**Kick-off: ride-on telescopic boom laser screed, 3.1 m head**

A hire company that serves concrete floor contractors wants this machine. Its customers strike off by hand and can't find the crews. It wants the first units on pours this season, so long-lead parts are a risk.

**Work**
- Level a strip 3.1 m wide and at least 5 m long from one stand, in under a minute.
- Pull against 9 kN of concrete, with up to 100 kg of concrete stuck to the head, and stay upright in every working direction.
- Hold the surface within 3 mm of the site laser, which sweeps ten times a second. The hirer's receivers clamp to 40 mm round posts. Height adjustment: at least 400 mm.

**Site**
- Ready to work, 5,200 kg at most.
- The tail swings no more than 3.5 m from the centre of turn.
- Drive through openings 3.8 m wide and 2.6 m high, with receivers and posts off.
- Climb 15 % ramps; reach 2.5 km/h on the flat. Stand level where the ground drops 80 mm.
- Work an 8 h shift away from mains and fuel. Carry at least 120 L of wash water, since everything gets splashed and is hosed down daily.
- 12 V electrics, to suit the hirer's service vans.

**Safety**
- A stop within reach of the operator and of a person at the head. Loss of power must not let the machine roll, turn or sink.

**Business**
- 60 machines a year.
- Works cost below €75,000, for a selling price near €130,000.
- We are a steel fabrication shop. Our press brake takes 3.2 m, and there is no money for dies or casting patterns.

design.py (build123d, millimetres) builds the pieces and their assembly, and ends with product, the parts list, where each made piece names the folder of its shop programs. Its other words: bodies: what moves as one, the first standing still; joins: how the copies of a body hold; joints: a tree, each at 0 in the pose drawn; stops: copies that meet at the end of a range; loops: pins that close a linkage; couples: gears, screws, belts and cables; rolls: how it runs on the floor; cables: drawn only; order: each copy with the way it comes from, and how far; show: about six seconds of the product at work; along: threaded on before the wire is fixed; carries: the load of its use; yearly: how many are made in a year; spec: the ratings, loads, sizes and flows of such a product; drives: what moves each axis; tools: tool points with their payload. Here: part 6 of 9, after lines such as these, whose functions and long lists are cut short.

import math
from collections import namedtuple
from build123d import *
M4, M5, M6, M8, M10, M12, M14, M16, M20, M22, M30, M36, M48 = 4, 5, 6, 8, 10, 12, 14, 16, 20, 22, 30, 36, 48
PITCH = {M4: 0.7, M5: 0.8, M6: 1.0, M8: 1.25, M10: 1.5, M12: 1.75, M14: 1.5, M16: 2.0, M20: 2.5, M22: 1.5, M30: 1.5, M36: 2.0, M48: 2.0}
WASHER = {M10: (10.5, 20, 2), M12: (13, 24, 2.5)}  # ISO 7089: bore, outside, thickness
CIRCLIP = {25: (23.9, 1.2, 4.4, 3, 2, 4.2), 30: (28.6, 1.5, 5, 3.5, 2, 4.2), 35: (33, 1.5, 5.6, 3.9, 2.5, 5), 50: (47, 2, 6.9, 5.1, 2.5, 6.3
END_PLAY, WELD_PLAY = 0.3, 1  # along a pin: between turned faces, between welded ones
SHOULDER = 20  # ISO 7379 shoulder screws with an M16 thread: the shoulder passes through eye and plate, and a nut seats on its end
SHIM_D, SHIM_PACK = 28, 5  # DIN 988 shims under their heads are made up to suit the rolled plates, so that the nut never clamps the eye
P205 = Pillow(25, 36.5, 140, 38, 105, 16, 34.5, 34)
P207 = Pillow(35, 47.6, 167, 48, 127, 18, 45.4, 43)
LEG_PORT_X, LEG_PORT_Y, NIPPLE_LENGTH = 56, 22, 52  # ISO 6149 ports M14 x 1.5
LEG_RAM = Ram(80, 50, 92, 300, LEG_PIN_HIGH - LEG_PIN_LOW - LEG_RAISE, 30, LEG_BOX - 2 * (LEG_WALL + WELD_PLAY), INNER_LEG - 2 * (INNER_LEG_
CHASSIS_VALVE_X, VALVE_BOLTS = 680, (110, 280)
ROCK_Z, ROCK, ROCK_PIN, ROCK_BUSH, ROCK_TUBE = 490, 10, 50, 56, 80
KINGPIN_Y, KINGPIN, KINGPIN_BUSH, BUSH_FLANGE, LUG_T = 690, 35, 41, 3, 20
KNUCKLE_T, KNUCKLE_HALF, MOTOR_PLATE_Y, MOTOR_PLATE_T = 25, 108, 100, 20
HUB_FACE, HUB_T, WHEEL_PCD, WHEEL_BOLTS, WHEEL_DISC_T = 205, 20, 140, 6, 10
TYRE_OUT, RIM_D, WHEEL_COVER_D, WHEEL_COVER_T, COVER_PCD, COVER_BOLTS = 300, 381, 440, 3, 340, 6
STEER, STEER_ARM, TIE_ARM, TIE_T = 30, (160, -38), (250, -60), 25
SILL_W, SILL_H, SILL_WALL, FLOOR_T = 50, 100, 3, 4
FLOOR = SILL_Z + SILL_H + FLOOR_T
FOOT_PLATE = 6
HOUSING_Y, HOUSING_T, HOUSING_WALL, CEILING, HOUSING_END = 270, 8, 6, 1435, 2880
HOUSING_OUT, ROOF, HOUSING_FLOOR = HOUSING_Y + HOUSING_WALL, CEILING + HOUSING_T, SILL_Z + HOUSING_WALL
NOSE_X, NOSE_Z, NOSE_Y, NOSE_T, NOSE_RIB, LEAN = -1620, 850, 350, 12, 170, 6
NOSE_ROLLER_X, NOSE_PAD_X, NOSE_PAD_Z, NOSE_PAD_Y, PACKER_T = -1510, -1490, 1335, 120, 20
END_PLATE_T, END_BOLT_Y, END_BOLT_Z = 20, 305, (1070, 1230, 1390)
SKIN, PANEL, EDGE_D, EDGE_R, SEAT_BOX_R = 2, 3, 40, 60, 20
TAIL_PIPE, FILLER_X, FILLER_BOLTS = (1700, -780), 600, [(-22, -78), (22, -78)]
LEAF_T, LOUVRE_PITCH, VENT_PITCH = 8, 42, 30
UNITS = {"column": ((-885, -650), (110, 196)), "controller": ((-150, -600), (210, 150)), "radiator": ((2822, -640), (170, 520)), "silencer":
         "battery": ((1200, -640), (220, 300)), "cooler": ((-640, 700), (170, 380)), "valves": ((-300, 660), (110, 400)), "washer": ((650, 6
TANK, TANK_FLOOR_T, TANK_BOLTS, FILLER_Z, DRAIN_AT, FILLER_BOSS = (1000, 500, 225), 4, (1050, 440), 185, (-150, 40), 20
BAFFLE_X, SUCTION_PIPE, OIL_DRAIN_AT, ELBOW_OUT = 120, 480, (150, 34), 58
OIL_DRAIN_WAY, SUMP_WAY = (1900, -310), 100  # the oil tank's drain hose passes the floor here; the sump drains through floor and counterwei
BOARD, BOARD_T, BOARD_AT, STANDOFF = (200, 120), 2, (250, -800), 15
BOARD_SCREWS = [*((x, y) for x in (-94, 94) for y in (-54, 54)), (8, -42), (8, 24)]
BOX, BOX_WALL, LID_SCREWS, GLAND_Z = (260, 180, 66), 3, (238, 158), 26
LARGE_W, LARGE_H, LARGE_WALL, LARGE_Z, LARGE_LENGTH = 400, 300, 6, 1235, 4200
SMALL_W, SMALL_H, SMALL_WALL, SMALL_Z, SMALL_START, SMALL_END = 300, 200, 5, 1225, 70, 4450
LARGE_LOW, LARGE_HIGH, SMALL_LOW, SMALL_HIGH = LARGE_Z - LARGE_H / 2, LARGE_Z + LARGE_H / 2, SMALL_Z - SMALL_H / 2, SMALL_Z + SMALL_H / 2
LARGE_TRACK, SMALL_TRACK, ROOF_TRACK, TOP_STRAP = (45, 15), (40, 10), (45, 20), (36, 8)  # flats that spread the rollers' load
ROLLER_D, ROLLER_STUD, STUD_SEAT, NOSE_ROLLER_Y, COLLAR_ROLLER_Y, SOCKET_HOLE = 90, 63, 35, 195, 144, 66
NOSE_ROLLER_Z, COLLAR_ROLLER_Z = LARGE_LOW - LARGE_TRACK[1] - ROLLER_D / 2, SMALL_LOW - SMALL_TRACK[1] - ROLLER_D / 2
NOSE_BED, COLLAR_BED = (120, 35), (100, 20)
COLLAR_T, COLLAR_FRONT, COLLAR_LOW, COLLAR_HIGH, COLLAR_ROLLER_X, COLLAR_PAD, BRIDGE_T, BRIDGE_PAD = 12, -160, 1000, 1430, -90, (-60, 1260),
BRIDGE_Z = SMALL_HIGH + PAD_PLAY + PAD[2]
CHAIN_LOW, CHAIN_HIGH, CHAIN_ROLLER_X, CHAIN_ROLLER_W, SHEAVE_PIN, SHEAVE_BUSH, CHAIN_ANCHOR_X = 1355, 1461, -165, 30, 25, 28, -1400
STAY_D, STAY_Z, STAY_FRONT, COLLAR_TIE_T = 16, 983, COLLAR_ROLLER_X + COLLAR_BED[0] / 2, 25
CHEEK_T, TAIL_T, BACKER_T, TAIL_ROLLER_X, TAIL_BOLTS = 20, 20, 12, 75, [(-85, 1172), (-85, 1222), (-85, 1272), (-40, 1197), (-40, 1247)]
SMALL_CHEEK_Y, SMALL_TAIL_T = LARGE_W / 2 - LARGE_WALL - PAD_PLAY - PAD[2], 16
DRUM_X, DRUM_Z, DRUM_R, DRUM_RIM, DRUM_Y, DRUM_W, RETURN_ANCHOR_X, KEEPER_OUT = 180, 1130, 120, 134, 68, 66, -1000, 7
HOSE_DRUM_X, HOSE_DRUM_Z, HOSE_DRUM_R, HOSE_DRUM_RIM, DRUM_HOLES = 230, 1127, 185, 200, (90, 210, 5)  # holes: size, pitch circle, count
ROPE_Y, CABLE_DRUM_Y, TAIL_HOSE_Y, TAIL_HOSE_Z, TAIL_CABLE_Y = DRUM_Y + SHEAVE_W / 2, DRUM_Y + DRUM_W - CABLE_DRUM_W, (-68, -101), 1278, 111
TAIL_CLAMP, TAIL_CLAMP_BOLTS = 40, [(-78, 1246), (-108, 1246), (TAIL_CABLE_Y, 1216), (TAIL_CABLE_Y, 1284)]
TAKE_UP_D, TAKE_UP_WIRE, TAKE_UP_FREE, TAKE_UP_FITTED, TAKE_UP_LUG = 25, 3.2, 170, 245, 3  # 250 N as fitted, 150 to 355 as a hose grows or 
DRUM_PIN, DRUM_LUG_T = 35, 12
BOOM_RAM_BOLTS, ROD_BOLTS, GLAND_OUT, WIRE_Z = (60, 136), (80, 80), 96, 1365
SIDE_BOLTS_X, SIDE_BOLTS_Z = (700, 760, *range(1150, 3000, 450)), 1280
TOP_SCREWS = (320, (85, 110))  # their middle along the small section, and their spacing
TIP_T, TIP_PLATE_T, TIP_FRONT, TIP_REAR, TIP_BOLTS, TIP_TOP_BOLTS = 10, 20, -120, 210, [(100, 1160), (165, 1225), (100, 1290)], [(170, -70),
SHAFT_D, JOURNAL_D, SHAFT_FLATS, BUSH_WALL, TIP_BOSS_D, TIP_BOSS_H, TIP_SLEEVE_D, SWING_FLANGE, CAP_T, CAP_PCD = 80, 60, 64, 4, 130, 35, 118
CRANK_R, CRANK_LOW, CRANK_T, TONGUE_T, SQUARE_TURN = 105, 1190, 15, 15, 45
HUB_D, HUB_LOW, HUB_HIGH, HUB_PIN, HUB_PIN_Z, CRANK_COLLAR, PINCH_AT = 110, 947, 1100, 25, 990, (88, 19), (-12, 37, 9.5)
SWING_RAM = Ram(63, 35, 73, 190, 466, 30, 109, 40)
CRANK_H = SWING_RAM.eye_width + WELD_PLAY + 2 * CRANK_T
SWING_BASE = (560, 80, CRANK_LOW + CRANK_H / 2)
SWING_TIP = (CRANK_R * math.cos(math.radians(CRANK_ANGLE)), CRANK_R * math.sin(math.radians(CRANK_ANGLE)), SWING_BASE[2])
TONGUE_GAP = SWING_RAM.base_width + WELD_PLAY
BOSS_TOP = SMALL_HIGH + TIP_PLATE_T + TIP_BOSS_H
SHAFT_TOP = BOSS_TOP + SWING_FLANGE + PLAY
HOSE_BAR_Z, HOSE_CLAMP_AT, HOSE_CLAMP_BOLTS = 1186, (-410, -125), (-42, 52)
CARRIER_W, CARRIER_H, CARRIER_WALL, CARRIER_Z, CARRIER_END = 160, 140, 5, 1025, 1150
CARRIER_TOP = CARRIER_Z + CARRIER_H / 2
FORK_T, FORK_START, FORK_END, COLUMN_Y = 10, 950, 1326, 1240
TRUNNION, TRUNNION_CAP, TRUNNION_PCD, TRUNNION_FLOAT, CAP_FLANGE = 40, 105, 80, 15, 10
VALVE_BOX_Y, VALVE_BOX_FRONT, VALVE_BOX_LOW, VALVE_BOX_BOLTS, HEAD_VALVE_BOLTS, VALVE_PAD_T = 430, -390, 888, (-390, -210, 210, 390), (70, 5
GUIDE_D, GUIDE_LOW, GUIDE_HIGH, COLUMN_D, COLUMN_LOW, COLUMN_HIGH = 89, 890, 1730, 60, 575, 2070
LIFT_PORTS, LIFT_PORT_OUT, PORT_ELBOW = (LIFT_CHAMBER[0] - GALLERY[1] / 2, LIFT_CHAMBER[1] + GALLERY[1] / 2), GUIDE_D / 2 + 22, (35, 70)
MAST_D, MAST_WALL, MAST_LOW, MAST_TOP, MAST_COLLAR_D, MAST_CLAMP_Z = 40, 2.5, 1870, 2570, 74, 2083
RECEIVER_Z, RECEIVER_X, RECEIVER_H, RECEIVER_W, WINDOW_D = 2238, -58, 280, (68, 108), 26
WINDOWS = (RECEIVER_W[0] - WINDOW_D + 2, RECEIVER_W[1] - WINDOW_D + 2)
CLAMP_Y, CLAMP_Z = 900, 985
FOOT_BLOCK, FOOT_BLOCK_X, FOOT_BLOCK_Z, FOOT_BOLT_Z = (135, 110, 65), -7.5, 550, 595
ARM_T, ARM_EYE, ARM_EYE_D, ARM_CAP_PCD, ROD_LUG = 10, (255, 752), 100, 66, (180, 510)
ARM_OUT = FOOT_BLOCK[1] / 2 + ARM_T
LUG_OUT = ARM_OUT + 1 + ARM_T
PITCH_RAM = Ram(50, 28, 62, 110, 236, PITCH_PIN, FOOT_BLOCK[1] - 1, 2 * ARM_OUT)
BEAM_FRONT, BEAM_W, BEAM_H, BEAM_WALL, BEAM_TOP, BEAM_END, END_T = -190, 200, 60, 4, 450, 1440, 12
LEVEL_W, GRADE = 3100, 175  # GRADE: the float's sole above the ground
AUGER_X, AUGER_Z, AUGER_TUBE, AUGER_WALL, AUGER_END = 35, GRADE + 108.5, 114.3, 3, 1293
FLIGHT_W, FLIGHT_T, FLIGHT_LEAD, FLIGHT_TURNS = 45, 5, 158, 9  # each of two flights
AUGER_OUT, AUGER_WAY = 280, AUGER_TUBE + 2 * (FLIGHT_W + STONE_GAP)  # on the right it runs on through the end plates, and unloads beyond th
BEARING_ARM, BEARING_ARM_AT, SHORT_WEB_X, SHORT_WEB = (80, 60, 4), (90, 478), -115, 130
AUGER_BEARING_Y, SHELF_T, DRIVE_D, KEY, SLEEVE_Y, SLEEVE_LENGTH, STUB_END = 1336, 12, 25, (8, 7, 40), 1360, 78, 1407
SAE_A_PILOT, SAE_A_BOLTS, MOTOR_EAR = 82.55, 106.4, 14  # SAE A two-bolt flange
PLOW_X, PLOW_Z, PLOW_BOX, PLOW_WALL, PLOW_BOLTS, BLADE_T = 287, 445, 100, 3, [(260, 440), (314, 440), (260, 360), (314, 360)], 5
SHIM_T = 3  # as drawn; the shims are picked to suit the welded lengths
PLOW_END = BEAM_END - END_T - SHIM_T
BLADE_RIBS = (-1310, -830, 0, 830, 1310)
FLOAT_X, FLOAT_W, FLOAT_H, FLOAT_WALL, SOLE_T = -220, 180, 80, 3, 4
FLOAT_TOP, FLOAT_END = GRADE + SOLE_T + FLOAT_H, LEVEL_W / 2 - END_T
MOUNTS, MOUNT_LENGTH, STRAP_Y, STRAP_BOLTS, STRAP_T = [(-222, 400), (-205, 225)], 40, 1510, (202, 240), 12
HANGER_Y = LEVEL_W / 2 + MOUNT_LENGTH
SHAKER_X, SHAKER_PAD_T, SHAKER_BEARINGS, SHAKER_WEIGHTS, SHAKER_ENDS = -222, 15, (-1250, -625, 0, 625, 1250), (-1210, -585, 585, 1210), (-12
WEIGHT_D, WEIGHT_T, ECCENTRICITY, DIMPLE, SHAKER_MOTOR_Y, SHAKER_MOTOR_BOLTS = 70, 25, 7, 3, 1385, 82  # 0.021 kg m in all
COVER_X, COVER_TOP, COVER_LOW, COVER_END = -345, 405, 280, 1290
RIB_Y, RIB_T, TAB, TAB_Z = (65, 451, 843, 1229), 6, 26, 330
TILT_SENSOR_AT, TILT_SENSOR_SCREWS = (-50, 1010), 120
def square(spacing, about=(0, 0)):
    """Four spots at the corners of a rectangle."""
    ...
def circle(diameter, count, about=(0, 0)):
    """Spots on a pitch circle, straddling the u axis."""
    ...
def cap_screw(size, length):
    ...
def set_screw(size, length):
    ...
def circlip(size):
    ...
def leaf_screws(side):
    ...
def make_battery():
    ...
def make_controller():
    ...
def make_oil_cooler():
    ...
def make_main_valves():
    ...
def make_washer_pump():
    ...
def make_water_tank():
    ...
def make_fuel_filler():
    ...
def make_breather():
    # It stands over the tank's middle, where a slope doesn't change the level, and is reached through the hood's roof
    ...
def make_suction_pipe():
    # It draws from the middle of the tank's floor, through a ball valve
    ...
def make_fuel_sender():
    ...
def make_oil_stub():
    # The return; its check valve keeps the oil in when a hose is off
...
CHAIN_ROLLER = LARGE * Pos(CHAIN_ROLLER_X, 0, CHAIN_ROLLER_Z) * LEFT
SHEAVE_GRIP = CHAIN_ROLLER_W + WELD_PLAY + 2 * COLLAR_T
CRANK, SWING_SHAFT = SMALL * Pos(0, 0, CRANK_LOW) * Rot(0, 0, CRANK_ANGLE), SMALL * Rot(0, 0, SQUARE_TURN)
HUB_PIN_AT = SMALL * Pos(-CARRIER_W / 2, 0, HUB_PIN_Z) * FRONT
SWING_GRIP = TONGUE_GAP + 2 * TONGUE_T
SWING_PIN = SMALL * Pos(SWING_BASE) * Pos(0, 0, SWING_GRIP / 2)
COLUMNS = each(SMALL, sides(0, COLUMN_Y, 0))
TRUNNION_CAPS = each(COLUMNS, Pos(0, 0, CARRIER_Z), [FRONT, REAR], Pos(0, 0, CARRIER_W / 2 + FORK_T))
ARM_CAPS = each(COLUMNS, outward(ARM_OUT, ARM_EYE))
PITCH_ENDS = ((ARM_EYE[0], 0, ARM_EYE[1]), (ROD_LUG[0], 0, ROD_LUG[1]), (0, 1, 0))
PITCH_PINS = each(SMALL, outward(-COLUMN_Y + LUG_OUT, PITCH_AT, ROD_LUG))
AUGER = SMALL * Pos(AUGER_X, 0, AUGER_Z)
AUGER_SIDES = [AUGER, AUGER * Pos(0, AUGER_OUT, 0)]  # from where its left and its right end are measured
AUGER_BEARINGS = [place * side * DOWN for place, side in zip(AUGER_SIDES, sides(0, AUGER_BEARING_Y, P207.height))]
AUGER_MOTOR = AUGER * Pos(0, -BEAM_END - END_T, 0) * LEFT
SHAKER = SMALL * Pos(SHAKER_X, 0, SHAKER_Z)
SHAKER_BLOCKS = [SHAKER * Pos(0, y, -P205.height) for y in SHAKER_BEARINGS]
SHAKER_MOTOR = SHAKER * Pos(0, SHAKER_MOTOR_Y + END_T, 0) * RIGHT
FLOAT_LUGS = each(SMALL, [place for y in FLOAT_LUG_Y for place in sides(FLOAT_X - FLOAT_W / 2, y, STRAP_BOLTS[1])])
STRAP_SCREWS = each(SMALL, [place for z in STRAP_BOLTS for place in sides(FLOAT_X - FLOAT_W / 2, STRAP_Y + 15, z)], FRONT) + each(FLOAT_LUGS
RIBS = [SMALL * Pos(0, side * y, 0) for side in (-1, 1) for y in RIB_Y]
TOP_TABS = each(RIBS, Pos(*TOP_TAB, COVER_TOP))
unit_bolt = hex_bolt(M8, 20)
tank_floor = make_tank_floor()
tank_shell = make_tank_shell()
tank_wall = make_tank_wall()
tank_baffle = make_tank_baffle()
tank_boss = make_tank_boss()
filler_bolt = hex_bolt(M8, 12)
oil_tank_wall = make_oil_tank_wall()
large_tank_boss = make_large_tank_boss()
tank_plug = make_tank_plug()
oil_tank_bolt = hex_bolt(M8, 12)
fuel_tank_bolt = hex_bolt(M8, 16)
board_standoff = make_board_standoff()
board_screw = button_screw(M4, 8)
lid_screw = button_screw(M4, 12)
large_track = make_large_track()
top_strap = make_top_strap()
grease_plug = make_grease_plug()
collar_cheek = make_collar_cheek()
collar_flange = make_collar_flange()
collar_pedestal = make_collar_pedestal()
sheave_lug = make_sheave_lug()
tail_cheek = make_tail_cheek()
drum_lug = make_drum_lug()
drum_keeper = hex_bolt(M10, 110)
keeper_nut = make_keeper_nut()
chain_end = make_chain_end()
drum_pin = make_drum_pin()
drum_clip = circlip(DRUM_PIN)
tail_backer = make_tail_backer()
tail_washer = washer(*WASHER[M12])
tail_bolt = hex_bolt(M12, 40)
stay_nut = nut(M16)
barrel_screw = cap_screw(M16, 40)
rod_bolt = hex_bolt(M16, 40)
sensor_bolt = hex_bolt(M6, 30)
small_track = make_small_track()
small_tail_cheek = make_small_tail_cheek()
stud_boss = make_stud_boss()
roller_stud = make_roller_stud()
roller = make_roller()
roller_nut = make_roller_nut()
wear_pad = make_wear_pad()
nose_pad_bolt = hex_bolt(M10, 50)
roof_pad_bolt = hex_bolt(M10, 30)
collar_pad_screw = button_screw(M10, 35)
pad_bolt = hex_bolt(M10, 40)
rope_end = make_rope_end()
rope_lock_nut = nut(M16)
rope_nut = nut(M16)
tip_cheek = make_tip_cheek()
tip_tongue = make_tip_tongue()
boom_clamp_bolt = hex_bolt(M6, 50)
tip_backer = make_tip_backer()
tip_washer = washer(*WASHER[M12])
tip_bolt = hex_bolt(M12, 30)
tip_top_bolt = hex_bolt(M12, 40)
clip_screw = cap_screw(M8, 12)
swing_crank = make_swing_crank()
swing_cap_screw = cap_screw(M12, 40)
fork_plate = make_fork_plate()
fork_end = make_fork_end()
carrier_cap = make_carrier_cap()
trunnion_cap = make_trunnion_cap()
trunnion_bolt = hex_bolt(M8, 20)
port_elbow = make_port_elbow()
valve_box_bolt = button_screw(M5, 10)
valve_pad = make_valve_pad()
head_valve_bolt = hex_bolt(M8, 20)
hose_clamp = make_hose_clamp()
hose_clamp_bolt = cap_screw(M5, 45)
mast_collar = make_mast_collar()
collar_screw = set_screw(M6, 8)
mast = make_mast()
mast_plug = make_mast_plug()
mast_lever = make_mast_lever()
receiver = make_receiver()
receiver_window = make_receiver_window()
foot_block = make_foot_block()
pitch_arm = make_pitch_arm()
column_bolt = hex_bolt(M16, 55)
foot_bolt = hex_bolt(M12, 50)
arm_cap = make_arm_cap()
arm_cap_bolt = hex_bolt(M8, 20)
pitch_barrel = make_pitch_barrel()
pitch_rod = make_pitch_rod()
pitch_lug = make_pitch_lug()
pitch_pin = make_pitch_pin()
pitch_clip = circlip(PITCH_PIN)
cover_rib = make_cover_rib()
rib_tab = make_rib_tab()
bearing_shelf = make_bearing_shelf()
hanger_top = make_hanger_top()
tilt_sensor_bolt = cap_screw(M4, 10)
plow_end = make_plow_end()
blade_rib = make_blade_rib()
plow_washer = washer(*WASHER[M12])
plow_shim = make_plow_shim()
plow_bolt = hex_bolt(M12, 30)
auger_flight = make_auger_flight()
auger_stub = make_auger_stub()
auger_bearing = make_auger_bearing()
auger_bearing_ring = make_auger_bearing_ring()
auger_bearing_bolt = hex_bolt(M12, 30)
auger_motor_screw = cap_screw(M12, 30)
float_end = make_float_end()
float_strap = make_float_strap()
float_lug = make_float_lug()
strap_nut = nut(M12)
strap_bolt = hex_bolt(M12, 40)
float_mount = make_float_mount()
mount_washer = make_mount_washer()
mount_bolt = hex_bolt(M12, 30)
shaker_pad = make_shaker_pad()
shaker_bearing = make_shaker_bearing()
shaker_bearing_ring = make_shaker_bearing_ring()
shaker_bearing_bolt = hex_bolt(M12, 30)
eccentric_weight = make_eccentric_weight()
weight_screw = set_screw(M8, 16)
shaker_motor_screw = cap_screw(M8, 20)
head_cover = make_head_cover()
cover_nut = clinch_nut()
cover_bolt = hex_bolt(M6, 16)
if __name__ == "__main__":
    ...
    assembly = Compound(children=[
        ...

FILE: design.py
        unit_at("battery") * make_battery(),  # Battery-1
        unit_at("controller") * make_controller(),  # Controller-1
        unit_at("cooler") * make_oil_cooler(),  # Oil cooler-1
        unit_at("valves") * make_main_valves(),  # Main valves-1
        unit_at("washer") * make_washer_pump(),  # Washer pump-1
        unit_at("water") * make_water_tank(),  # Water tank-1
        *[place * unit_bolt for place in [unit_at(unit) * place for unit in UNITS for place in on(FOOT_PLATE, square(UNITS[unit][1]))]],  # Unit bolt
        *[place * tank_floor for place in TANKS],  # Tank floor
        *[place * tank_shell for place in each(TANKS, Pos(0, 0, TANK_FLOOR_T))],  # Tank shell
        *[place * oil_tank_wall for place in each(TANKS[0], ENDS, Pos(8 - TANK[0] / 2, 0, TANK_FLOOR_T))],  # Oil tank wall
        *[place * tank_wall for place in each(TANKS[1], [Pos(side * (TANK[0] / 2 - 8), 0, TANK_FLOOR_T) for side in (-1, 1)])],  # Tank wall
        *[place * tank_baffle for place in each(TANKS, Pos(BAFFLE_X, 0, TANK_FLOOR_T))],  # Tank baffle
        *[place * tank_boss for place in each(TANK_PORTS + TANK_TOPS, Pos(0, 0, -FILLER_BOSS))],  # Tank boss
        *[place * large_tank_boss for place in each(OIL_PORTS, Pos(0, 0, -FILLER_BOSS))],  # Large tank boss
        Pos(FILLER_X, 0, ROOF) * make_fuel_filler(),  # Fuel filler-1
        *[place * filler_bolt for place in each(Pos(FILLER_X, 0, ROOF), on(4, FILLER_BOLTS))],  # Filler bolt
        TANK_TOPS[0] * make_breather(),  # Breather-1
        TANK_TOPS[1] * make_fuel_sender(),  # Fuel sender-1
        OIL_PORTS[0] * make_suction_pipe(),  # Suction pipe-1
        OIL_PORTS[1] * make_oil_stub(),  # Oil stub-1
        TANK_PORTS[2] * make_drain_tee(),  # Drain tee-1
        TANK_PORTS[3] * make_drain_cock(),  # Drain cock-1
        Pos(*OIL_DRAIN_WAY, FLOOR) * make_floor_grommet(),  # Floor grommet-1
        TANK_PORTS[5] * make_tank_fitting(),  # Tank fitting-1
        TANK_PORTS[4] * make_fuel_elbow(),  # Fuel elbow-1
        *[place * tank_plug for place in [TANK_PORTS[k] for k in (0, 1, 6, 7)]],  # Tank plug
        *[place * oil_tank_bolt for place in each(TANKS[0], on(TANK_FLOOR_T, square(TANK_BOLTS)))],  # Oil tank bolt
        *[place * fuel_tank_bolt for place in each(TANKS[1], on(TANK_FLOOR_T, square(TANK_BOLTS)))],  # Fuel tank bolt
        RELAY_BOX * make_relay_box(),  # Relay box-1
        *[place * board_standoff for place in each(RELAY_BOX, on(BOX_WALL, BOARD_SCREWS))],  # Board standoff
        RELAY_BOX * Pos(0, 0, BOX_WALL + STANDOFF) * make_relay_board(),  # Relay board-1
        *[place * board_screw for place in each(RELAY_BOX, on(BOX_WALL + STANDOFF + BOARD_T, BOARD_SCREWS))],  # Board screw
        RELAY_BOX * Pos(0, 0, BOX[2]) * make_box_lid(),  # Box lid-1
        *[place * lid_screw for place in each(RELAY_BOX, on(BOX[2] + BOX_WALL, square(LID_SCREWS)))],  # Lid screw
        LARGE * Pos(0, 0, LARGE_Z) * make_large_tube(),  # Large tube-1
        *[place * large_track for place in each(LARGE, sides(150, NOSE_ROLLER_Y - LARGE_TRACK[0] / 2, LARGE_LOW - LARGE_TRACK[1] / 2))],  # Large track
        *[place * top_strap for place in each(LARGE, sides(900, LARGE_W / 2 - 2 * LARGE_WALL - TOP_STRAP[0] / 2, LARGE_HIGH + TOP_STRAP[1] / 2))],  # Top strap
        *[place * grease_plug for place in each(LARGE, outward(LARGE_W / 2, *[(x, SIDE_BOLTS_Z) for x in SIDE_BOLTS_X]))],  # Grease plug
        *[place * collar_cheek for place in each(LARGE, sides(0, (LARGE_W + COLLAR_T) / 2, 0))],  # Collar cheek
        *[place * collar_flange for place in each(LARGE * Pos(COLLAR_FRONT, 0, COLLAR_LOW) * Rot(0, LEAN, 0), sides(-COLLAR_T / 2, LARGE_W / 2 + 10, (COLLAR_HIGH - COLLAR_LOW) / 2))],  # Collar flange
        LARGE * Pos(BRIDGE_PAD[0], 0, BRIDGE_Z) * make_collar_bridge(),  # Collar bridge-1
        LARGE * Pos(STAY_FRONT + COLLAR_TIE_T / 2, 0, 0) * make_collar_tie(),  # Collar tie-1
        LARGE * Pos(COLLAR_ROLLER_X, 0, COLLAR_LOW + COLLAR_BED[1] / 2) * make_collar_bed(),  # Collar bed-1
        *[place * collar_pedestal for place in each(LARGE, sides(COLLAR_ROLLER_X, COLLAR_ROLLER_Y + STUD_SEAT / 2, COLLAR_ROLLER_Z))],  # Collar pedestal
        *[place * sheave_lug for place in each(LARGE, sides(0, (CHAIN_ROLLER_W + WELD_PLAY + COLLAR_T) / 2, 0))],  # Sheave lug
        CHAIN_ROLLER * Pos(0, 0, -CHAIN_ROLLER_W / 2) * make_chain_roller(),  # Chain roller-1
        CHAIN_ROLLER * Pos(0, 0, CHAIN_ROLLER_W / 2) * make_sheave_bush(),  # Sheave bush-1
        CHAIN_ROLLER * Pos(0, 0, SHEAVE_GRIP / 2) * make_sheave_pin(),  # Sheave pin-1
        CHAIN_ROLLER * Pos(0, 0, SHEAVE_GRIP / 2) * clip_at(SHEAVE_GRIP) * circlip(SHEAVE_PIN),  # Sheave clip-1
        *[place * tail_cheek for place in each(LARGE_TAIL, sides(0, (LARGE_W + CHEEK_T) / 2, 0))],  # Tail cheek
        LARGE_TAIL * Pos(TAIL_T / 2, 0, 0) * make_tail_plate(),  # Tail plate-1
        *[place * drum_lug for place in each([LARGE_TAIL * Pos(0, side * (DRUM_Y + DRUM_W / 2), z) for side, z in ((-1, HOSE_DRUM_Z), (1, DRUM_Z))], sides(0, (DRUM_GRIP - DRUM_LUG_T) / 2, 0))],  # Drum lug
        DRUMS[0] * make_drum(),  # Drum-1
        DRUMS[1] * make_rope_sheave(),  # Rope sheave-1
        DRUMS[1] * Pos(0, 0, CABLE_DRUM_Y - DRUM_Y) * make_cable_drum(),  # Cable drum-1
        *[place * drum_keeper for place in KEEPERS],  # Keeper bolt
        *[place * keeper_nut for place in each(KEEPERS, Pos(0, 0, -DRUM_GRIP) * DOWN)],  # Keeper nut
        *[place * keeper_nut for place in each(GRIPS, Pos(0, 0, -1.5 * TAKE_UP_LUG) * DOWN)],  # Keeper nut
        *[place * drum_pin for place in DRUM_PINS],  # Drum pin
        *[place * drum_clip for place in each(DRUM_PINS, clip_at(DRUM_GRIP))],  # Drum clip
        *[place * tail_backer for place in each(LARGE_TAIL, sides(0, (LARGE_W - BACKER_T) / 2 - LARGE_WALL, 0))],  # Tail backer
        *[place * tail_washer for place in each(LARGE_TAIL, outward(LARGE_W / 2 + CHEEK_T, *TAIL_BOLTS))],  # Tail washer
        *[place * tail_bolt for place in each(LARGE_TAIL, outward(LARGE_W / 2 + CHEEK_T + WASHER[M12][2], *TAIL_BOLTS))],  # Tail bolt
        LARGE * Pos(STAY_FRONT - 22, 0, STAY_Z) * make_boom_stay(),  # Boom stay-1
        *[place * stay_nut for place in [LARGE * Pos(STAY_FRONT, 0, STAY_Z) * FRONT, LARGE_TAIL * Pos(TAIL_T, 0, STAY_Z) * REAR]],  # Stay nut
        LARGE_TAIL * Pos(TAIL_T, 0, SMALL_Z) * REAR * make_boom_cylinder_barrel(),  # Boom cylinder barrel-1
        Pos(HOUSING_END, 0, SMALL_Z) * REAR * make_boom_cylinder_rod(),  # Boom cylinder rod-1
        *[place * barrel_screw for place in each(LARGE_TAIL, [Pos(TAIL_T + 20, y, z) * REAR for y, z in square(BOOM_RAM_BOLTS, (0, SMALL_Z))])],  # Barrel screw
        *[place * rod_bolt for place in [Pos(HOUSING_END + END_PLATE_T, y, z) * REAR for y, z in square(ROD_BOLTS, (0, SMALL_Z))]],  # Rod bolt
        Pos(HOUSING_END, 0, WIRE_Z) * FRONT * make_stroke_sensor(),  # Stroke sensor-1
        *[place * sensor_bolt for place in each(sides(HOUSING_END + END_PLATE_T, 30, WIRE_Z), REAR)],  # Sensor bolt
        SMALL * Pos(SMALL_START, 0, SMALL_Z) * make_small_tube(),  # Small tube-1
        *[place * small_track for place in each(SMALL, sides(TIP_REAR + 20, SMALL_W / 2 - SMALL_WALL - SMALL_TRACK[0] / 2, SMALL_LOW - SMALL_TRACK[1] / 2))],  # Small track
        SMALL_TAIL * Pos(SMALL_TAIL_T / 2, 0, 0) * make_small_tail_plate(),  # Small tail plate-1
        *[place * small_tail_cheek for place in each(SMALL_TAIL, sides(0, SMALL_CHEEK_Y - CHEEK_T / 2, 0))],  # Small tail cheek
        SMALL_TAIL * Pos(SMALL_TAIL_T, 0, 0) * make_tail_hose_clamp(),  # Tail hose clamp-1
        SMALL_TAIL * Pos(SMALL_TAIL_T, 0, 0) * make_tail_cable_clamp(),  # Tail cable clamp-1
        *[place * stud_boss for place in each(TAIL_ROLLERS, Pos(0, 0, -STUD_SEAT))],  # Stud boss
        *[place * roller_stud for place in ROLLERS],  # Roller stud
        *[place * roller for place in ROLLERS],  # Roller
        *[place * roller_nut for place in each(ROLLERS, Pos(0, 0, -STUD_SEAT) * DOWN)],  # Roller nut
        *[place * wear_pad for place in NOSE_PADS + ROOF_PADS + COLLAR_PADS + BRIDGE_PADS + TAIL_PADS],  # Wear pad
        *[place * nose_pad_bolt for place in each(NOSE_PADS, on(PACKER_T + HOUSING_WALL, PAD_HOLES))],  # Nose pad bolt
        *[place * roof_pad_bolt for place in each(ROOF_PADS, on(HOUSING_T, PAD_HOLES))],  # Roof pad bolt
        *[place * collar_pad_screw for place in each(COLLAR_PADS, on(COLLAR_T, PAD_HOLES))],  # Collar pad screw
        *[place * pad_bolt for place in each(BRIDGE_PADS + TAIL_PADS, on(CHEEK_T, PAD_HOLES))],  # Pad bolt
        *[place * chain_end for place in LINE_ENDS[::2]],  # Chain end
        *[place * rope_end for place in LINE_ENDS[1::2]],  # Rope end
        *[place * rope_lock_nut for place in LINE_ENDS],  # Rope lock nut
        *[place * rope_nut for place in each(ANCHORS, Pos(0, 0, -CHEEK_T) * DOWN)],  # Rope nut
        *[place * tip_cheek for place in each(SMALL, sides(0, (SMALL_W + TIP_T) / 2, 0))],  # Tip cheek
        SMALL * Pos(0, 0, SMALL_HIGH) * make_tip_top(),  # Tip top-1
        SMALL * Pos(0, 0, SMALL_LOW - TIP_PLATE_T) * make_tip_bottom(),  # Tip bottom-1
        SMALL * Pos(0, 0, SMALL_LOW - TIP_PLATE_T) * make_tip_sleeve(),  # Tip sleeve-1
        SMALL * Pos(0, 0, SMALL_HIGH + TIP_PLATE_T) * make_tip_boss(),  # Tip boss-1
        *[place * tip_tongue for place in each(SMALL * Pos(0, 0, SWING_BASE[2]), [Pos(0, 0, side * (TONGUE_GAP + TONGUE_T) / 2) for side in (-1, 1)])],  # Tip tongue
        SMALL * Pos(0, HOSE_CLAMP_AT[1], HOSE_BAR_Z) * make_hose_bar(),  # Hose bar-1
        SMALL * Pos(*HOSE_CLAMP_AT, HOSE_BAR_Z + 6) * make_boom_hose_clamp(),  # Boom hose clamp-1
        *[place * boom_clamp_bolt for place in each(SMALL * Pos(*HOSE_CLAMP_AT, HOSE_BAR_Z + 6), on(44, [(0, y) for y in HOSE_CLAMP_BOLTS]))],  # Boom clamp bolt
        *[place * boom_clamp_bolt for place in [SMALL_TAIL * Pos(SMALL_TAIL_T + TAIL_CLAMP, y, z) * REAR for y, z in TAIL_CLAMP_BOLTS]],  # Boom clamp bolt
        *[place * tip_backer for place in each(SMALL, sides(0, (SMALL_W - BACKER_T) / 2 - SMALL_WALL, 0))],  # Tip backer
        SMALL * Pos(0, 0, SMALL_HIGH - SMALL_WALL - BACKER_T) * make_top_backer(),  # Top backer-1
        *[place * tip_washer for place in each(SMALL, outward(SMALL_W / 2 + TIP_T, *TIP_BOLTS) + on(SMALL_HIGH + TIP_PLATE_T, TIP_TOP_BOLTS))],  # Tip washer
        *[place * tip_bolt for place in each(SMALL, outward(SMALL_W / 2 + TIP_T + WASHER[M12][2], *TIP_BOLTS))],  # Tip bolt
        *[place * tip_top_bolt for place in each(SMALL, on(SMALL_HIGH + TIP_PLATE_T + WASHER[M12][2], TIP_TOP_BOLTS))],  # Tip top bolt
        *[place * clip_screw for place in each(SMALL, on(SMALL_HIGH, square(TOP_SCREWS[1], (TOP_SCREWS[0], 0))))],  # Clip screw
        SMALL * Pos(0, 0, BOSS_TOP) * make_upper_swing_bush(),  # Upper swing bush-1
        SMALL * Pos(0, 0, SMALL_LOW - TIP_PLATE_T) * DOWN * make_lower_swing_bush(),  # Lower swing bush-1
        *[place * swing_crank for place in each(CRANK, [UP, Pos(0, 0, CRANK_H - CRANK_T)])],  # Swing crank
        CRANK * Pos(19, SHAFT_D / 2 + 1 + CRANK_T / 2, CRANK_H / 2) * make_crank_web(),  # Crank web-1
        SMALL * Pos(0, 0, CRANK_LOW + CRANK_H) * make_crank_collar(),  # Crank collar-1
        SMALL * Pos(0, 0, CRANK_LOW + CRANK_H) * Pos(PINCH_AT) * FRONT * cap_screw(M8, 25),  # Crank collar screw-1
        CRANK * Pos(CRANK_R, 0, CRANK_H) * make_crank_pin(),  # Crank pin-1
        CRANK * Pos(CRANK_R, 0, CRANK_H) * clip_at(CRANK_H) * circlip(SWING_RAM.pin),  # Crank pin clip-1
        SMALL * barrel_at(SWING_BASE, SWING_TIP, (0, 0, -1)) * make_swing_barrel(),  # Swing barrel-1
        SMALL * rod_at(SWING_RAM, SWING_BASE, SWING_TIP, (0, 0, -1)) * make_swing_rod(),  # Swing rod-1
        SWING_PIN * make_swing_pin(),  # Swing pin-1
        SWING_PIN * clip_at(SWING_GRIP) * circlip(SWING_RAM.pin),  # Swing clip-1
        SMALL * Pos(0, 0, CARRIER_Z) * make_carrier_beam(),  # Carrier beam-1
        SMALL * Pos(0, 0, HUB_LOW) * make_carrier_hub(),  # Carrier hub-1
        HUB_PIN_AT * make_hub_pin(),  # Hub pin-1
        HUB_PIN_AT * clip_at(CARRIER_W) * circlip(HUB_PIN),  # Hub clip-1
        SWING_SHAFT * Pos(0, 0, CRANK_LOW) * make_swing_shaft(),  # Swing shaft-1
        SWING_SHAFT * Pos(0, 0, SHAFT_TOP) * make_swing_cap(),  # Swing cap-1
        *[place * swing_cap_screw for place in each(SWING_SHAFT, on(SHAFT_TOP + CAP_T, circle(CAP_PCD, 3)))],  # Swing cap screw
        *[place * fork_plate for place in each(SMALL * Pos(0, 0, CARRIER_Z), [HALF_TURN, UP], [Pos(side * (CARRIER_W + FORK_T) / 2, COLUMN_Y, 0) for side in (-1, 1)])],  # Fork plate
        *[place * fork_end for place in each(SMALL, sides(0, FORK_END - 3, CARRIER_Z))],  # Fork end
        *[place * carrier_cap for place in each(SMALL, sides(0, CARRIER_END + FLOOR_T / 2, CARRIER_Z))],  # Carrier cap
        *[place * trunnion_cap for place in each(TRUNNION_CAPS, Rot(0, 0, 90))],  # Trunnion cap
        *[place * trunnion_bolt for place in each(TRUNNION_CAPS, Rot(0, 0, 90), on(CAP_FLANGE, circle(TRUNNION_PCD, 6)))],  # Trunnion bolt
        SMALL * make_valve_box_shell(),  # Valve box shell-1
        SMALL * Pos(0, PANEL / 2 - VALVE_BOX_Y, 0) * make_valve_box_side(),  # Valve box side-1
        SMALL * Pos(0, VALVE_BOX_Y - PANEL / 2, 0) * make_valve_box_stop_side(),  # Valve box stop side-1
        *[place * valve_box_bolt for place in each(SMALL, on(CARRIER_TOP + PANEL, [(-55, y) for y in VALVE_BOX_BOLTS]))],  # Valve box bolt
        *[place * valve_pad for place in each(SMALL, sides(-(CARRIER_W + VALVE_PAD_T) / 2, HEAD_VALVE_BOLTS[1] / 2, CARRIER_Z))],  # Valve pad
        SMALL * Pos(-CARRIER_W / 2 - VALVE_PAD_T, 0, CARRIER_Z - 35) * FRONT * make_head_valves(),  # Head valves-1
        *[place * head_valve_bolt for place in each(SMALL, [Pos(-CARRIER_W / 2 - VALVE_PAD_T - 12, y, CARRIER_Z + z) * FRONT for z, y in square(HEAD_VALVE_BOLTS)])],  # Head valve bolt
        *[place * hose_clamp for place in each(SMALL, sides(-CARRIER_W / 2, CLAMP_Y, CLAMP_Z), FRONT)],  # Hose clamp
        *[place * hose_clamp_bolt for place in each(SMALL, sides(-CARRIER_W / 2 - 36, CLAMP_Y, CLAMP_Z), FRONT)],  # Hose clamp bolt
        COLUMNS[0] * Pos(0, 0, CARRIER_Z) * make_left_guide(),  # Left guide-1
        COLUMNS[0] * Pos(0, 0, COLUMN_LOW) * make_left_column(),  # Left column-1

        COLUMNS[1] * Pos(0, 0, CARRIER_Z) * make_right_guide(),  # Right guide-1
        COLUMNS[1] * Pos(0, 0, COLUMN_LOW) * make_right_column(),  # Right column-1
        *[place * port_elbow for place in [column * turn * Pos(0, LIFT_PORT_OUT, LIFT_PORTS[1]) * RIGHT for column, turn in zip(COLUMNS, ENDS)]],  # Port elbow
        *[place * mast_collar for place in each(COLUMNS, Pos(0, 0, COLUMN_HIGH - 30))],  # Mast collar
        *[place * collar_screw for place in each(COLUMNS, Pos(0, COLUMN_D / 2 + 8, COLUMN_HIGH - 15) * RIGHT)],  # Collar screw
        *[place * mast for place in each(COLUMNS, Pos(0, 0, MAST_LOW))],  # Mast
        *[place * mast_plug for place in each(COLUMNS, Pos(0, 0, MAST_TOP))],  # Mast plug
        *[place * mast_lever for place in each(COLUMNS, Pos(MAST_D / 2, 0, MAST_CLAMP_Z) * REAR)],  # Mast lever
        *[place * receiver for place in each(COLUMNS, Pos(0, 0, RECEIVER_Z))],  # Receiver
        *[place * receiver_window for place in each(COLUMNS, Pos(RECEIVER_X, 0, RECEIVER_Z), on(0, square(WINDOWS)))],  # Receiver window
        *[place * foot_block for place in each(COLUMNS, Pos(0, 0, FOOT_BLOCK_Z))],  # Foot block
        *[place * pitch_arm for place in each(COLUMNS, sides(0, ARM_OUT - ARM_T / 2, 0))],  # Pitch arm
        *[place * column_bolt for place in each(COLUMNS, Pos(0, 0, FOOT_BLOCK_Z) * DOWN)],  # Column bolt
        *[place * foot_bolt for place in each(COLUMNS, Pos(-COLUMN_D / 2 - 50, 0, FOOT_BOLT_Z) * FRONT)],  # Foot bolt
        *[place * arm_cap for place in ARM_CAPS],  # Arm cap
        *[place * arm_cap_bolt for place in each(ARM_CAPS, on(CAP_FLANGE, circle(ARM_CAP_PCD, 4)))],  # Arm cap bolt
        *[place * pitch_barrel for place in each(COLUMNS, barrel_at(*PITCH_ENDS))],  # Pitch barrel
        *[place * pitch_rod for place in each(COLUMNS, rod_at(PITCH_RAM, *PITCH_ENDS))],  # Pitch rod
        SMALL * make_head_beam(),  # Head beam-1
        SMALL * make_beam_belly(),  # Beam belly-1
        SMALL * Pos(0, -BEAM_END - END_T / 2, 0) * make_head_end(),  # Head end-1
        SMALL * Pos(0, BEAM_END + END_T / 2, 0) * make_open_head_end(),  # Open head end-1
        *[place * pitch_lug for place in each(COLUMNS, sides(0, LUG_OUT - ARM_T / 2, 0))],  # Pitch lug
        *[place * pitch_pin for place in PITCH_PINS],  # Pitch pin
        *[place * pitch_clip for place in each(PITCH_PINS, clip_at(2 * LUG_OUT))],  # Pitch clip
        *[place * cover_rib for place in RIBS],  # Cover rib
        *[place * rib_tab for place in each(RIBS, Pos(COVER_X - RIB_T / 2, 0, TAB_Z)) + each(TOP_TABS, Pos(3, 0, RIB_T / 2) * REAR)],  # Rib tab
        *[place * bearing_shelf for place in [side * Pos(0, 0, P207.height) * turn for side, turn in zip(AUGER_SIDES, (HALF_TURN, UP))]],  # Bearing shelf
        SMALL * Pos(0, -AUGER_BEARING_Y - P207.width / 2, 0) * make_shelf_gusset(),  # Shelf gusset-1
        SMALL * Pos(BEARING_ARM_AT[0], COLUMN_Y + LUG_OUT, BEARING_ARM_AT[1]) * make_bearing_arm(),  # Bearing arm-1
        SMALL * Pos(0, AUGER_BEARING_Y + AUGER_OUT + P207.width / 2, 0) * make_bearing_hanger(),  # Bearing hanger-1
        *[place * hanger_top for place in each(SMALL, sides(-110, (BEAM_END + END_T + HANGER_Y) / 2, BEAM_TOP - 4))],  # Hanger top
        SMALL * Pos(-40, -(BEAM_END + END_T + HANGER_Y) / 2, BEAM_TOP - 94) * make_hanger_web(),  # Hanger web-1
        SMALL * Pos(SHORT_WEB_X, (BEAM_END + END_T + HANGER_Y) / 2, BEAM_TOP - 4 - SHORT_WEB / 2) * make_short_hanger_web(),  # Short hanger web-1
        SMALL * Pos(0, -HANGER_Y - END_T / 2, 0) * make_hanger_plate(),  # Hanger plate-1
        SMALL * Pos(0, HANGER_Y + END_T / 2, 0) * make_open_hanger_plate(),  # Open hanger plate-1
        SMALL * Pos(*TILT_SENSOR_AT, BEAM_TOP) * make_tilt_sensor(),  # Tilt sensor-1
        *[place * tilt_sensor_bolt for place in each(SMALL * Pos(*TILT_SENSOR_AT, BEAM_TOP), sides(0, TILT_SENSOR_SCREWS / 2, 5))],  # Tilt sensor bolt
        SMALL * Pos(PLOW_X, 0, PLOW_Z) * make_plow_tube(),  # Plow tube-1
        *[place * plow_end for place in each(SMALL, sides(0, PLOW_END + END_T / 2, 0))],  # Plow end
        *[place * plow_shim for place in each(SMALL, sides(0, BEAM_END - SHIM_T / 2, 0))],  # Plow shim
        SMALL * make_plow_blade(),  # Plow blade-1
        *[place * blade_rib for place in [SMALL * Pos(0, y, 0) for y in BLADE_RIBS]],  # Blade rib
        *[place * plow_washer for place in each(SMALL, outward(BEAM_END + END_T, *PLOW_BOLTS))],  # Plow washer
        *[place * plow_bolt for place in each(SMALL, outward(BEAM_END + END_T + WASHER[M12][2], *PLOW_BOLTS))],  # Plow bolt
        AUGER * Pos(0, AUGER_OUT / 2, 0) * make_auger_tube(),  # Auger tube-1
        *[place * auger_flight for place in each(AUGER * Pos(0, AUGER_OUT / 2, 0) * RIGHT, [Pos(0, 0, -FLIGHT_LEAD * FLIGHT_TURNS), UP])],  # Auger flight
        *[place * auger_stub for place in [side * end for side, end in zip(AUGER_SIDES, outward(AUGER_END, (0, 0)))]],  # Auger stub
        AUGER * Pos(DRIVE_D / 2 - 4, KEY[2] / 2 + 3 - STUB_END, 0) * REAR * make_auger_key(),  # Auger key-1
        AUGER * Pos(0, -SLEEVE_Y, 0) * LEFT * make_auger_sleeve(),  # Auger sleeve-1
        AUGER * Pos(0.02 - DRIVE_D / 2 - 12, -SLEEVE_Y - 18, 0) * FRONT * set_screw(M8, 12),  # Sleeve screw-1
        *[place * auger_bearing for place in AUGER_BEARINGS],  # Auger bearing
        *[place * auger_bearing_ring for place in AUGER_BEARINGS],  # Auger bearing ring
        *[place * auger_bearing_bolt for place in each(AUGER_BEARINGS, on(P207.foot, [(-P207.bolts / 2, 0), (P207.bolts / 2, 0)]))],  # Auger bearing bolt
        AUGER_MOTOR * make_auger_motor(),  # Auger motor-1
        AUGER_MOTOR * make_auger_motor_shaft(),  # Auger motor shaft-1
        *[place * auger_motor_screw for place in each(AUGER_MOTOR, on(MOTOR_EAR, circle(SAE_A_BOLTS, 4)[::2]))],  # Auger motor screw
        SMALL * Pos(FLOAT_X, 0, FLOAT_TOP - FLOAT_H / 2) * make_float_tube(),  # Float tube-1
        SMALL * Pos(FLOAT_X, 0, GRADE) * make_float_sole(),  # Float sole-1
        *[place * float_end for place in each(SMALL, sides(0, FLOAT_END + END_T / 2, 0))],  # Float end
        *[place * float_strap for place in each(SMALL, sides(FLOAT_X - FLOAT_W / 2 - STRAP_T / 2, STRAP_Y + 15, 0))],  # Float strap
        *[place * float_lug for place in each(FLOAT_LUGS, Pos(-STRAP_T / 2, 0, 0))],  # Float lug
        *[place * strap_nut for place in each(STRAP_SCREWS, Pos(0, 0, STRAP_T))],  # Strap nut
        *[place * strap_bolt for place in each(STRAP_SCREWS, Pos(0, 0, 40))],  # Strap bolt
        *[place * float_mount for place in each(SMALL, outward(LEVEL_W / 2, *MOUNTS))],  # Float mount
        *[place * mount_washer for place in each(SMALL, outward(HANGER_Y + END_T, *MOUNTS))],  # Mount washer
        *[place * mount_bolt for place in each(SMALL, outward(HANGER_Y + END_T + 3, *MOUNTS))],  # Mount bolt
        *[place * shaker_pad for place in each(SHAKER_BLOCKS, Pos(0, 0, -SHAKER_PAD_T))],  # Shaker pad
        SHAKER * Pos(0, SHAKER_MOTOR_Y + END_T / 2, 0) * make_shaker_bracket(),  # Shaker bracket-1
        *[place * shaker_bearing for place in SHAKER_BLOCKS],  # Shaker bearing
        *[place * shaker_bearing_ring for place in SHAKER_BLOCKS],  # Shaker bearing ring
        *[place * shaker_bearing_bolt for place in each(SHAKER_BLOCKS, on(P205.foot, [(-P205.bolts / 2, 0), (P205.bolts / 2, 0)]))],  # Shaker bearing bolt
        SHAKER * make_eccentric_shaft(),  # Eccentric shaft-1
        *[place * eccentric_weight for place in [SHAKER * Pos(0, y, 0) for y in SHAKER_WEIGHTS]],  # Eccentric weight
        *[place * weight_screw for place in [SHAKER * Pos(0, y, P205.shaft / 2 - DIMPLE + 16) for y in SHAKER_WEIGHTS]],  # Weight screw
        SHAKER * Pos(0, SHAKER_ENDS[1], 0) * RIGHT * make_shaker_coupling(),  # Shaker coupling-1
        SHAKER_MOTOR * make_shaker_motor(),  # Shaker motor-1
        SHAKER_MOTOR * make_shaker_motor_shaft(),  # Shaker motor shaft-1
        *[place * shaker_motor_screw for place in each(SHAKER_MOTOR, on(12, [(-SHAKER_MOTOR_BOLTS / 2, 0), (SHAKER_MOTOR_BOLTS / 2, 0)]))],  # Shaker motor screw
        *[place * head_cover for place in each(SMALL, sides(0, COVER_END / 2 + 2, 0))],  # Head cover
        *[place * cover_nut for place in each(RIBS, Pos(COVER_X + PANEL, 0, TAB_Z - 3) * REAR) + each(TOP_TABS, Pos(0, 0, -PANEL) * DOWN)],  # Cover nut
        *[place * cover_bolt for place in each(RIBS, Pos(COVER_X - RIB_T, 0, TAB_Z - 3) * FRONT) + each(TOP_TABS, Pos(0, 0, RIB_T))],  # Cover bolt
    ])


# ---- Bill of materials

S235, S355, C45, ALLOY_STEEL, WEAR_STEEL, ACETAL = "mild steel S235", "structural steel S355", "steel C45", "alloy steel 42CrMo4", "wear steel 450 HB", "acetal (POM)"
CHARCOAL, WHITE = "#3a414b paint", "white paint"


def thread(male, size, start, end):
    return {"male": male, "d": size, "pitch": PITCH[size], "from": list(start), "to": list(end)}


def female(size, spots, start, end):
    return [thread(False, size, (u, v, start), (u, v, end)) for u, v in spots]


def lift_port_threads(inboard):
    return [thread(False, M14, (0, inboard * LIFT_PORT_OUT, z - CARRIER_Z), (0, inboard * (LIFT_PORT_OUT - 15), z - CARRIER_Z)) for z in LIFT_PORTS]


def made(count, material, finish, **more):
    return count, {"material": material, "finish": finish, **more}


def bought(count, name, grams, finish, **more):
    return count, {"bought": name, "grams": grams, "finish": finish, **more}


def standard(count, name):
    return count, {"bought": name, "finish": "zinc steel"}


def shoulder_entry(count, length):
    threads = [thread(True, M16, (0, 0, -length - END_PLAY), (0, 0, -length - END_PLAY - 22))]
    name = f"shoulder screw ISO 7379 {SHOULDER} x {length + SHIM_PACK} M16 with a shim pack DIN 988, made up at assembly to leave {END_PLAY} of end play"
    return bought(count, name, round(105 + 2.5 * length + 5 * SHIM_PACK), "blackened steel", threads=threads)


def circlip_entry(count, size):
    groove, thickness, *_ = CIRCLIP[size]
    name = f"shaft circlip DIN 471 {size} x {thickness}, groove {groove} x {thickness + (0.1 if thickness < 2 else 0.15):g}"
    return bought(count, name, round(size ** 2 / 270, 1), "blackened steel", material="spring steel", flexible=True)


BILL = {
    # Chassis
    "Rail": made(2, S355, CHARCOAL),
    "Cross member": made(2, S355, CHARCOAL),
    "End beam": made(2, S355, CHARCOAL),
    "Chassis deck": made(1, S355, CHARCOAL),
    "Ring seat": made(1, S355, CHARCOAL),
    "Seat brace": made(4, S355, CHARCOAL),
    "Leg housing": made(4, S355, CHARCOAL),
    "Leg collar": made(8, S235, CHARCOAL),
    "Leg band": made(4, S355, CHARCOAL),
    "Leg lid": made(4, S355, CHARCOAL),
    "Leg gusset": made(4, S355, CHARCOAL),
    "Axle hanger": made(4, S355, CHARCOAL),
    "Rock stop": made(2, S355, CHARCOAL),
    "Step backer": made(2, S355, CHARCOAL),
    "Step hanger": made(4, S355, CHARCOAL),
    "Step rung": made(2, S355, CHARCOAL),
    "Step bolt": standard(4, "ISO4017 M12x30"),
    "Chassis valves": bought(1, "hydraulic valve bank, 4 solenoid sections for the legs and 3 proportional ones for steering and travel, 12 V 30 W, with counterbalance braking valves, brake release valve, leg pressure switches, flow divider, steering relief at 110 bar and CAN driver", 24000, "blackened steel", threads=female(M8, square(VALVE_BOLTS), 0, 18)),
    "Chassis valve bolt": standard(4, "ISO4017 M8x20"),
    # Legs
    "Inner leg": made(4, S355, CHARCOAL),
    "Foot": made(4, S355, CHARCOAL),
    "Leg cylinder barrel": bought(4, "hydraulic cylinder 80/50 x 300 with a lock valve on its cap, cross tube ends for 30 mm pins, 180 bar", 11000, "black paint",
                                  threads=female(M14, [(0, -LEG_PORT_Y), (0, LEG_PORT_Y)], LEG_PORT_X, LEG_PORT_X - 15)),
    "Leg cylinder rod": bought(4, "hydraulic cylinder 80/50 x 300 with a lock valve on its cap, cross tube ends for 30 mm pins, 180 bar", 8500, "chrome"),
    "Leg grommet": bought(8, "push-in rubber grommet for a 25 mm hole, 25 x 19, 11 mm panel", 6, "black rubber", material="rubber", flexible=True),
    "Leg nipple": bought(8, "long straight hose adaptor M14 x 1.5 with O-ring", 95, "zinc steel", threads=[thread(True, M14, (0, 0, 0), (0, 0, -11))]),
    "Leg pad": made(32, ACETAL, "white plastic"),
    "Leg top pin": made(4, C45, "zinc steel"),
    "Leg foot pin": made(4, C45, "zinc steel"),
    "Leg top clip": circlip_entry(4, LEG_RAM.pin),
    "Leg foot clip": circlip_entry(4, LEG_RAM.pin),
    # Axles
    "Axle side": made(4, S355, CHARCOAL),
    "Axle floor": made(2, S235, CHARCOAL),
    "Axle top": made(4, S355, CHARCOAL),
    "Kingpin lug": made(8, S355, CHARCOAL),
    "Axle bulkhead": made(4, S355, CHARCOAL),
    "Rock tube": made(2, S355, CHARCOAL),
    "Rock bush": bought(2, "self-lubricating bronze bush 50 x 56 x 50", 190, "bronze"),
    "Rock pin": made(1, C45, "zinc steel"),
    "Rock clip": circlip_entry(1, ROCK_PIN),
    "Steering bracket": made(2, S355, CHARCOAL),
    "Motor plate": made(4, S355, CHARCOAL),
    "Knuckle plate": made(4, S355, CHARCOAL),
    "Steering arm": made(4, S355, CHARCOAL),
    "Kingpin bush": bought(8, "flanged self-lubricating bronze bush 35 x 41 x 25", 70, "bronze"),
    "Kingpin": made(8, C45, "zinc steel"),
    "Kingpin clip": circlip_entry(8, KINGPIN),
    "Tie rod": made(2, S355, CHARCOAL),
    "Steering barrel": bought(2, "hydraulic cylinder 50/25 x 160 with centre sensor, eye ends for 20 mm pins, 180 bar", 3600, "black paint"),
    "Steering rod": bought(2, "hydraulic cylinder 50/25 x 160 with centre sensor, eye ends for 20 mm pins, 180 bar", 2600, "chrome"),
    "Tie rod screw": shoulder_entry(4, TIE_T + KNUCKLE_T),
    "Steering rod screw": shoulder_entry(2, TIE_T + KNUCKLE_T),
    "Steering base screw": shoulder_entry(2, TIE_T + KNUCKLE_T),
    "Steering nut": standard(8, "ISO4032 M16"),
    # Wheels
    "Wheel motor": bought(4, "hydraulic orbital wheel motor 630 cm3 with spring brake, taper bearings and shaft seal, 1500 N m", 27000, "#1f6fc4 paint"),
    "Wheel hub": bought(4, "hydraulic orbital wheel motor 630 cm3 with spring brake, taper bearings and shaft seal, 1500 N m", 7000, "steel", threads=female(M16, circle(WHEEL_PCD, WHEEL_BOLTS), HUB_FACE, HUB_FACE - HUB_T)),
    "Wheel motor bolt": standard(16, "ISO4017 M12x35"),
    "Rim": bought(4, "solid wheel 28x9-15 on a steel disc rim", 17000, "black paint", threads=female(M8, circle(COVER_PCD, COVER_BOLTS), TYRE_OUT - 10, TYRE_OUT - 20)),
    "Tyre": bought(4, "solid wheel 28x9-15 on a steel disc rim", 48000, "black rubber", material="rubber NR"),
    "Wheel bolt": standard(24, "ISO4017 M16x30"),
    "Wheel cover": made(4, S235, "black paint"),
    "Wheel cover screw": standard(24, "ISO7380 M8x12"),
    # Slew
    "Ring gear": bought(1, "four-point ball slewing bearing 700 with outside gear m8 z110, lip sealed", 88000, "blackened steel"),
    "Inner ring": bought(1, "four-point ball slewing bearing 700 with outside gear m8 z110, lip sealed", 68000, "steel"),
    "Outer ring screw": standard(12, "ISO4762 M16x80"),
    "Inner ring screw": standard(12, "ISO4762 M16x90"),
    "Swivel body": bought(1, "hydraulic swivel, 3 passages, with 6-way slip ring 20 A and CAN slew angle sensor", 14000, "black paint"),
    "Swivel spool": bought(1, "hydraulic swivel, 3 passages, with 6-way slip ring 20 A and CAN slew angle sensor", 9000, "steel"),
    "Swivel bolt": standard(4, "ISO4017 M10x35"),
    "Swivel nut": standard(4, "ISO7040 M10"),
    "Slew drive": bought(1, "hydraulic slew drive: orbital motor 250 cm3, spring brake 1000 N m, planetary gearbox 6.2:1 and pinion m8 z17, 3650 N m", 46000, "#1f6fc4 paint"),
    "Slew pinion": bought(1, "hydraulic slew drive: orbital motor 250 cm3, spring brake 1000 N m, planetary gearbox 6.2:1 and pinion m8 z17, 3650 N m", 12000, "steel"),
    "Slew drive screw": standard(8, "ISO4762 M16x40"),
    # Upper frame
    "Turntable": made(1, S355, CHARCOAL),
    "Pinion guard": made(1, S235, CHARCOAL),
    "Left housing side": made(1, S355, WHITE),
    "Right housing side": made(1, S355, WHITE),
    "Housing floor": made(1, S355, WHITE),
    "Housing roof": made(1, S355, WHITE),
    "Nose flange": made(1, S355, WHITE),
    "Nose rib": made(2, S355, WHITE),
    "Lamp shelf": made(2, S355, WHITE),
    "Nose bed": made(1, S355, WHITE),
    "Nose pedestal": made(2, S355, WHITE),
    "Roof track": made(2, WEAR_STEEL, WHITE),
    "Pad packer": made(2, S355, WHITE),
    "Rope anchor": made(1, S355, WHITE),
    "Return anchor": made(1, S355, WHITE),
    "Anchor rib": made(2, S355, WHITE),
    "Take up post": made(4, S235, WHITE),
    "Take up spring": bought(4, f"extension spring {TAKE_UP_WIRE} x {TAKE_UP_D}, 40 coils, with screwed-in lugs, free length {TAKE_UP_FREE}, 2.6 N/mm, 55 N initial tension, 450 N at most", 210, "zinc steel", material="spring steel"),
    "Hose grip": bought(2, "lace-up stainless hose grip for 20 to 30 mm, with single offset eye, 1.5 kN", 120, "stainless steel"),
    "Cable grip": bought(2, "lace-up stainless cable grip for 10 to 13 mm, with single offset eye, 1 kN", 80, "stainless steel"),
    "Take up bolt": standard(8, "ISO4017 M10x20"),
    "End lug": made(2, S355, WHITE),
    "Sill": made(2, S355, WHITE),
    "Joist": made(14, S355, WHITE),
    "Sill lug": made(1, S355, WHITE),
    "Sill cap": made(4, S235, WHITE),
    "Left floor": made(1, S235, WHITE),
    "Right floor": made(1, S235, WHITE),
    "Tapping plate": made(40, S235, WHITE),
    "Heavy tapping plate": made(4, S235, WHITE),
    "Weight pad": made(8, S355, WHITE),
    "Hand rail": made(1, S355, WHITE),
    "Rail foot": made(1, S355, WHITE),
    "Rail post": made(2, S355, WHITE),
    "Counterweight": made(2, S235, CHARCOAL),
    "Counterweight bolt": standard(8, "ISO4017 M16x45"),
    "Rear weight": made(1, S235, CHARCOAL),
    "Rear weight bolt": standard(4, "ISO4017 M16x45"),
    "End plate": made(1, S355, WHITE),
    "End plate bolt": standard(6, "ISO4017 M16x40"),
    "Floor mat": made(1, "rubber NR", "#d8343a rubber"),
    # Hood
    "Left edge tube": made(1, S235, WHITE),
    "Right edge tube": made(1, S235, WHITE),
    "Left roof": made(1, S235, WHITE),
    "Right roof": made(1, S235, WHITE),
    "Middle roof": made(1, S235, WHITE),
    "Service cover": made(1, S235, WHITE),
    "Service nut": standard(4, "CLINCH M6"),
    "Wing screw": bought(4, "wing screw DIN 316 M6 x 12", 12, "zinc steel", threads=[thread(True, M6, (0, 0, 0), (0, 0, -12))]),
    "Hood cheek": made(1, S235, WHITE),
    "Cooler bulkhead": made(1, S235, WHITE),
    "Left side panel": made(1, S235, WHITE),
    "Right side panel": made(1, S235, WHITE),
    "Seat box top": made(1, S235, WHITE),
    "Seat bearer": made(2, S235, WHITE),
    "Seat box side": made(1, S235, WHITE),
    "Hood foot": made(8, S235, WHITE),
    "Hood bolt": standard(8, "ISO4017 M10x16"),
    "Door": made(2, S235, WHITE),
    "Vent door": made(3, S235, WHITE),
    "Seat door": made(1, S235, WHITE),
    "Door stop": made(4, S235, WHITE),
    "Door magnet": bought(6, "setting bolt M12 x 70 with a 110 N magnet in its head", 75, "zinc steel", threads=[thread(True, M12, (0, 0, 0), (0, 0, -70))]),
    "Magnet nut": standard(12, "ISO4032 M12"),
    "Door hinge": bought(12, "torque hinge 70 x 64, 4 N m, black zinc, tapped M6", 65, "black plastic", threads=female(M6, leaf_screws(-1), 0, LEAF_T), material="zinc"),
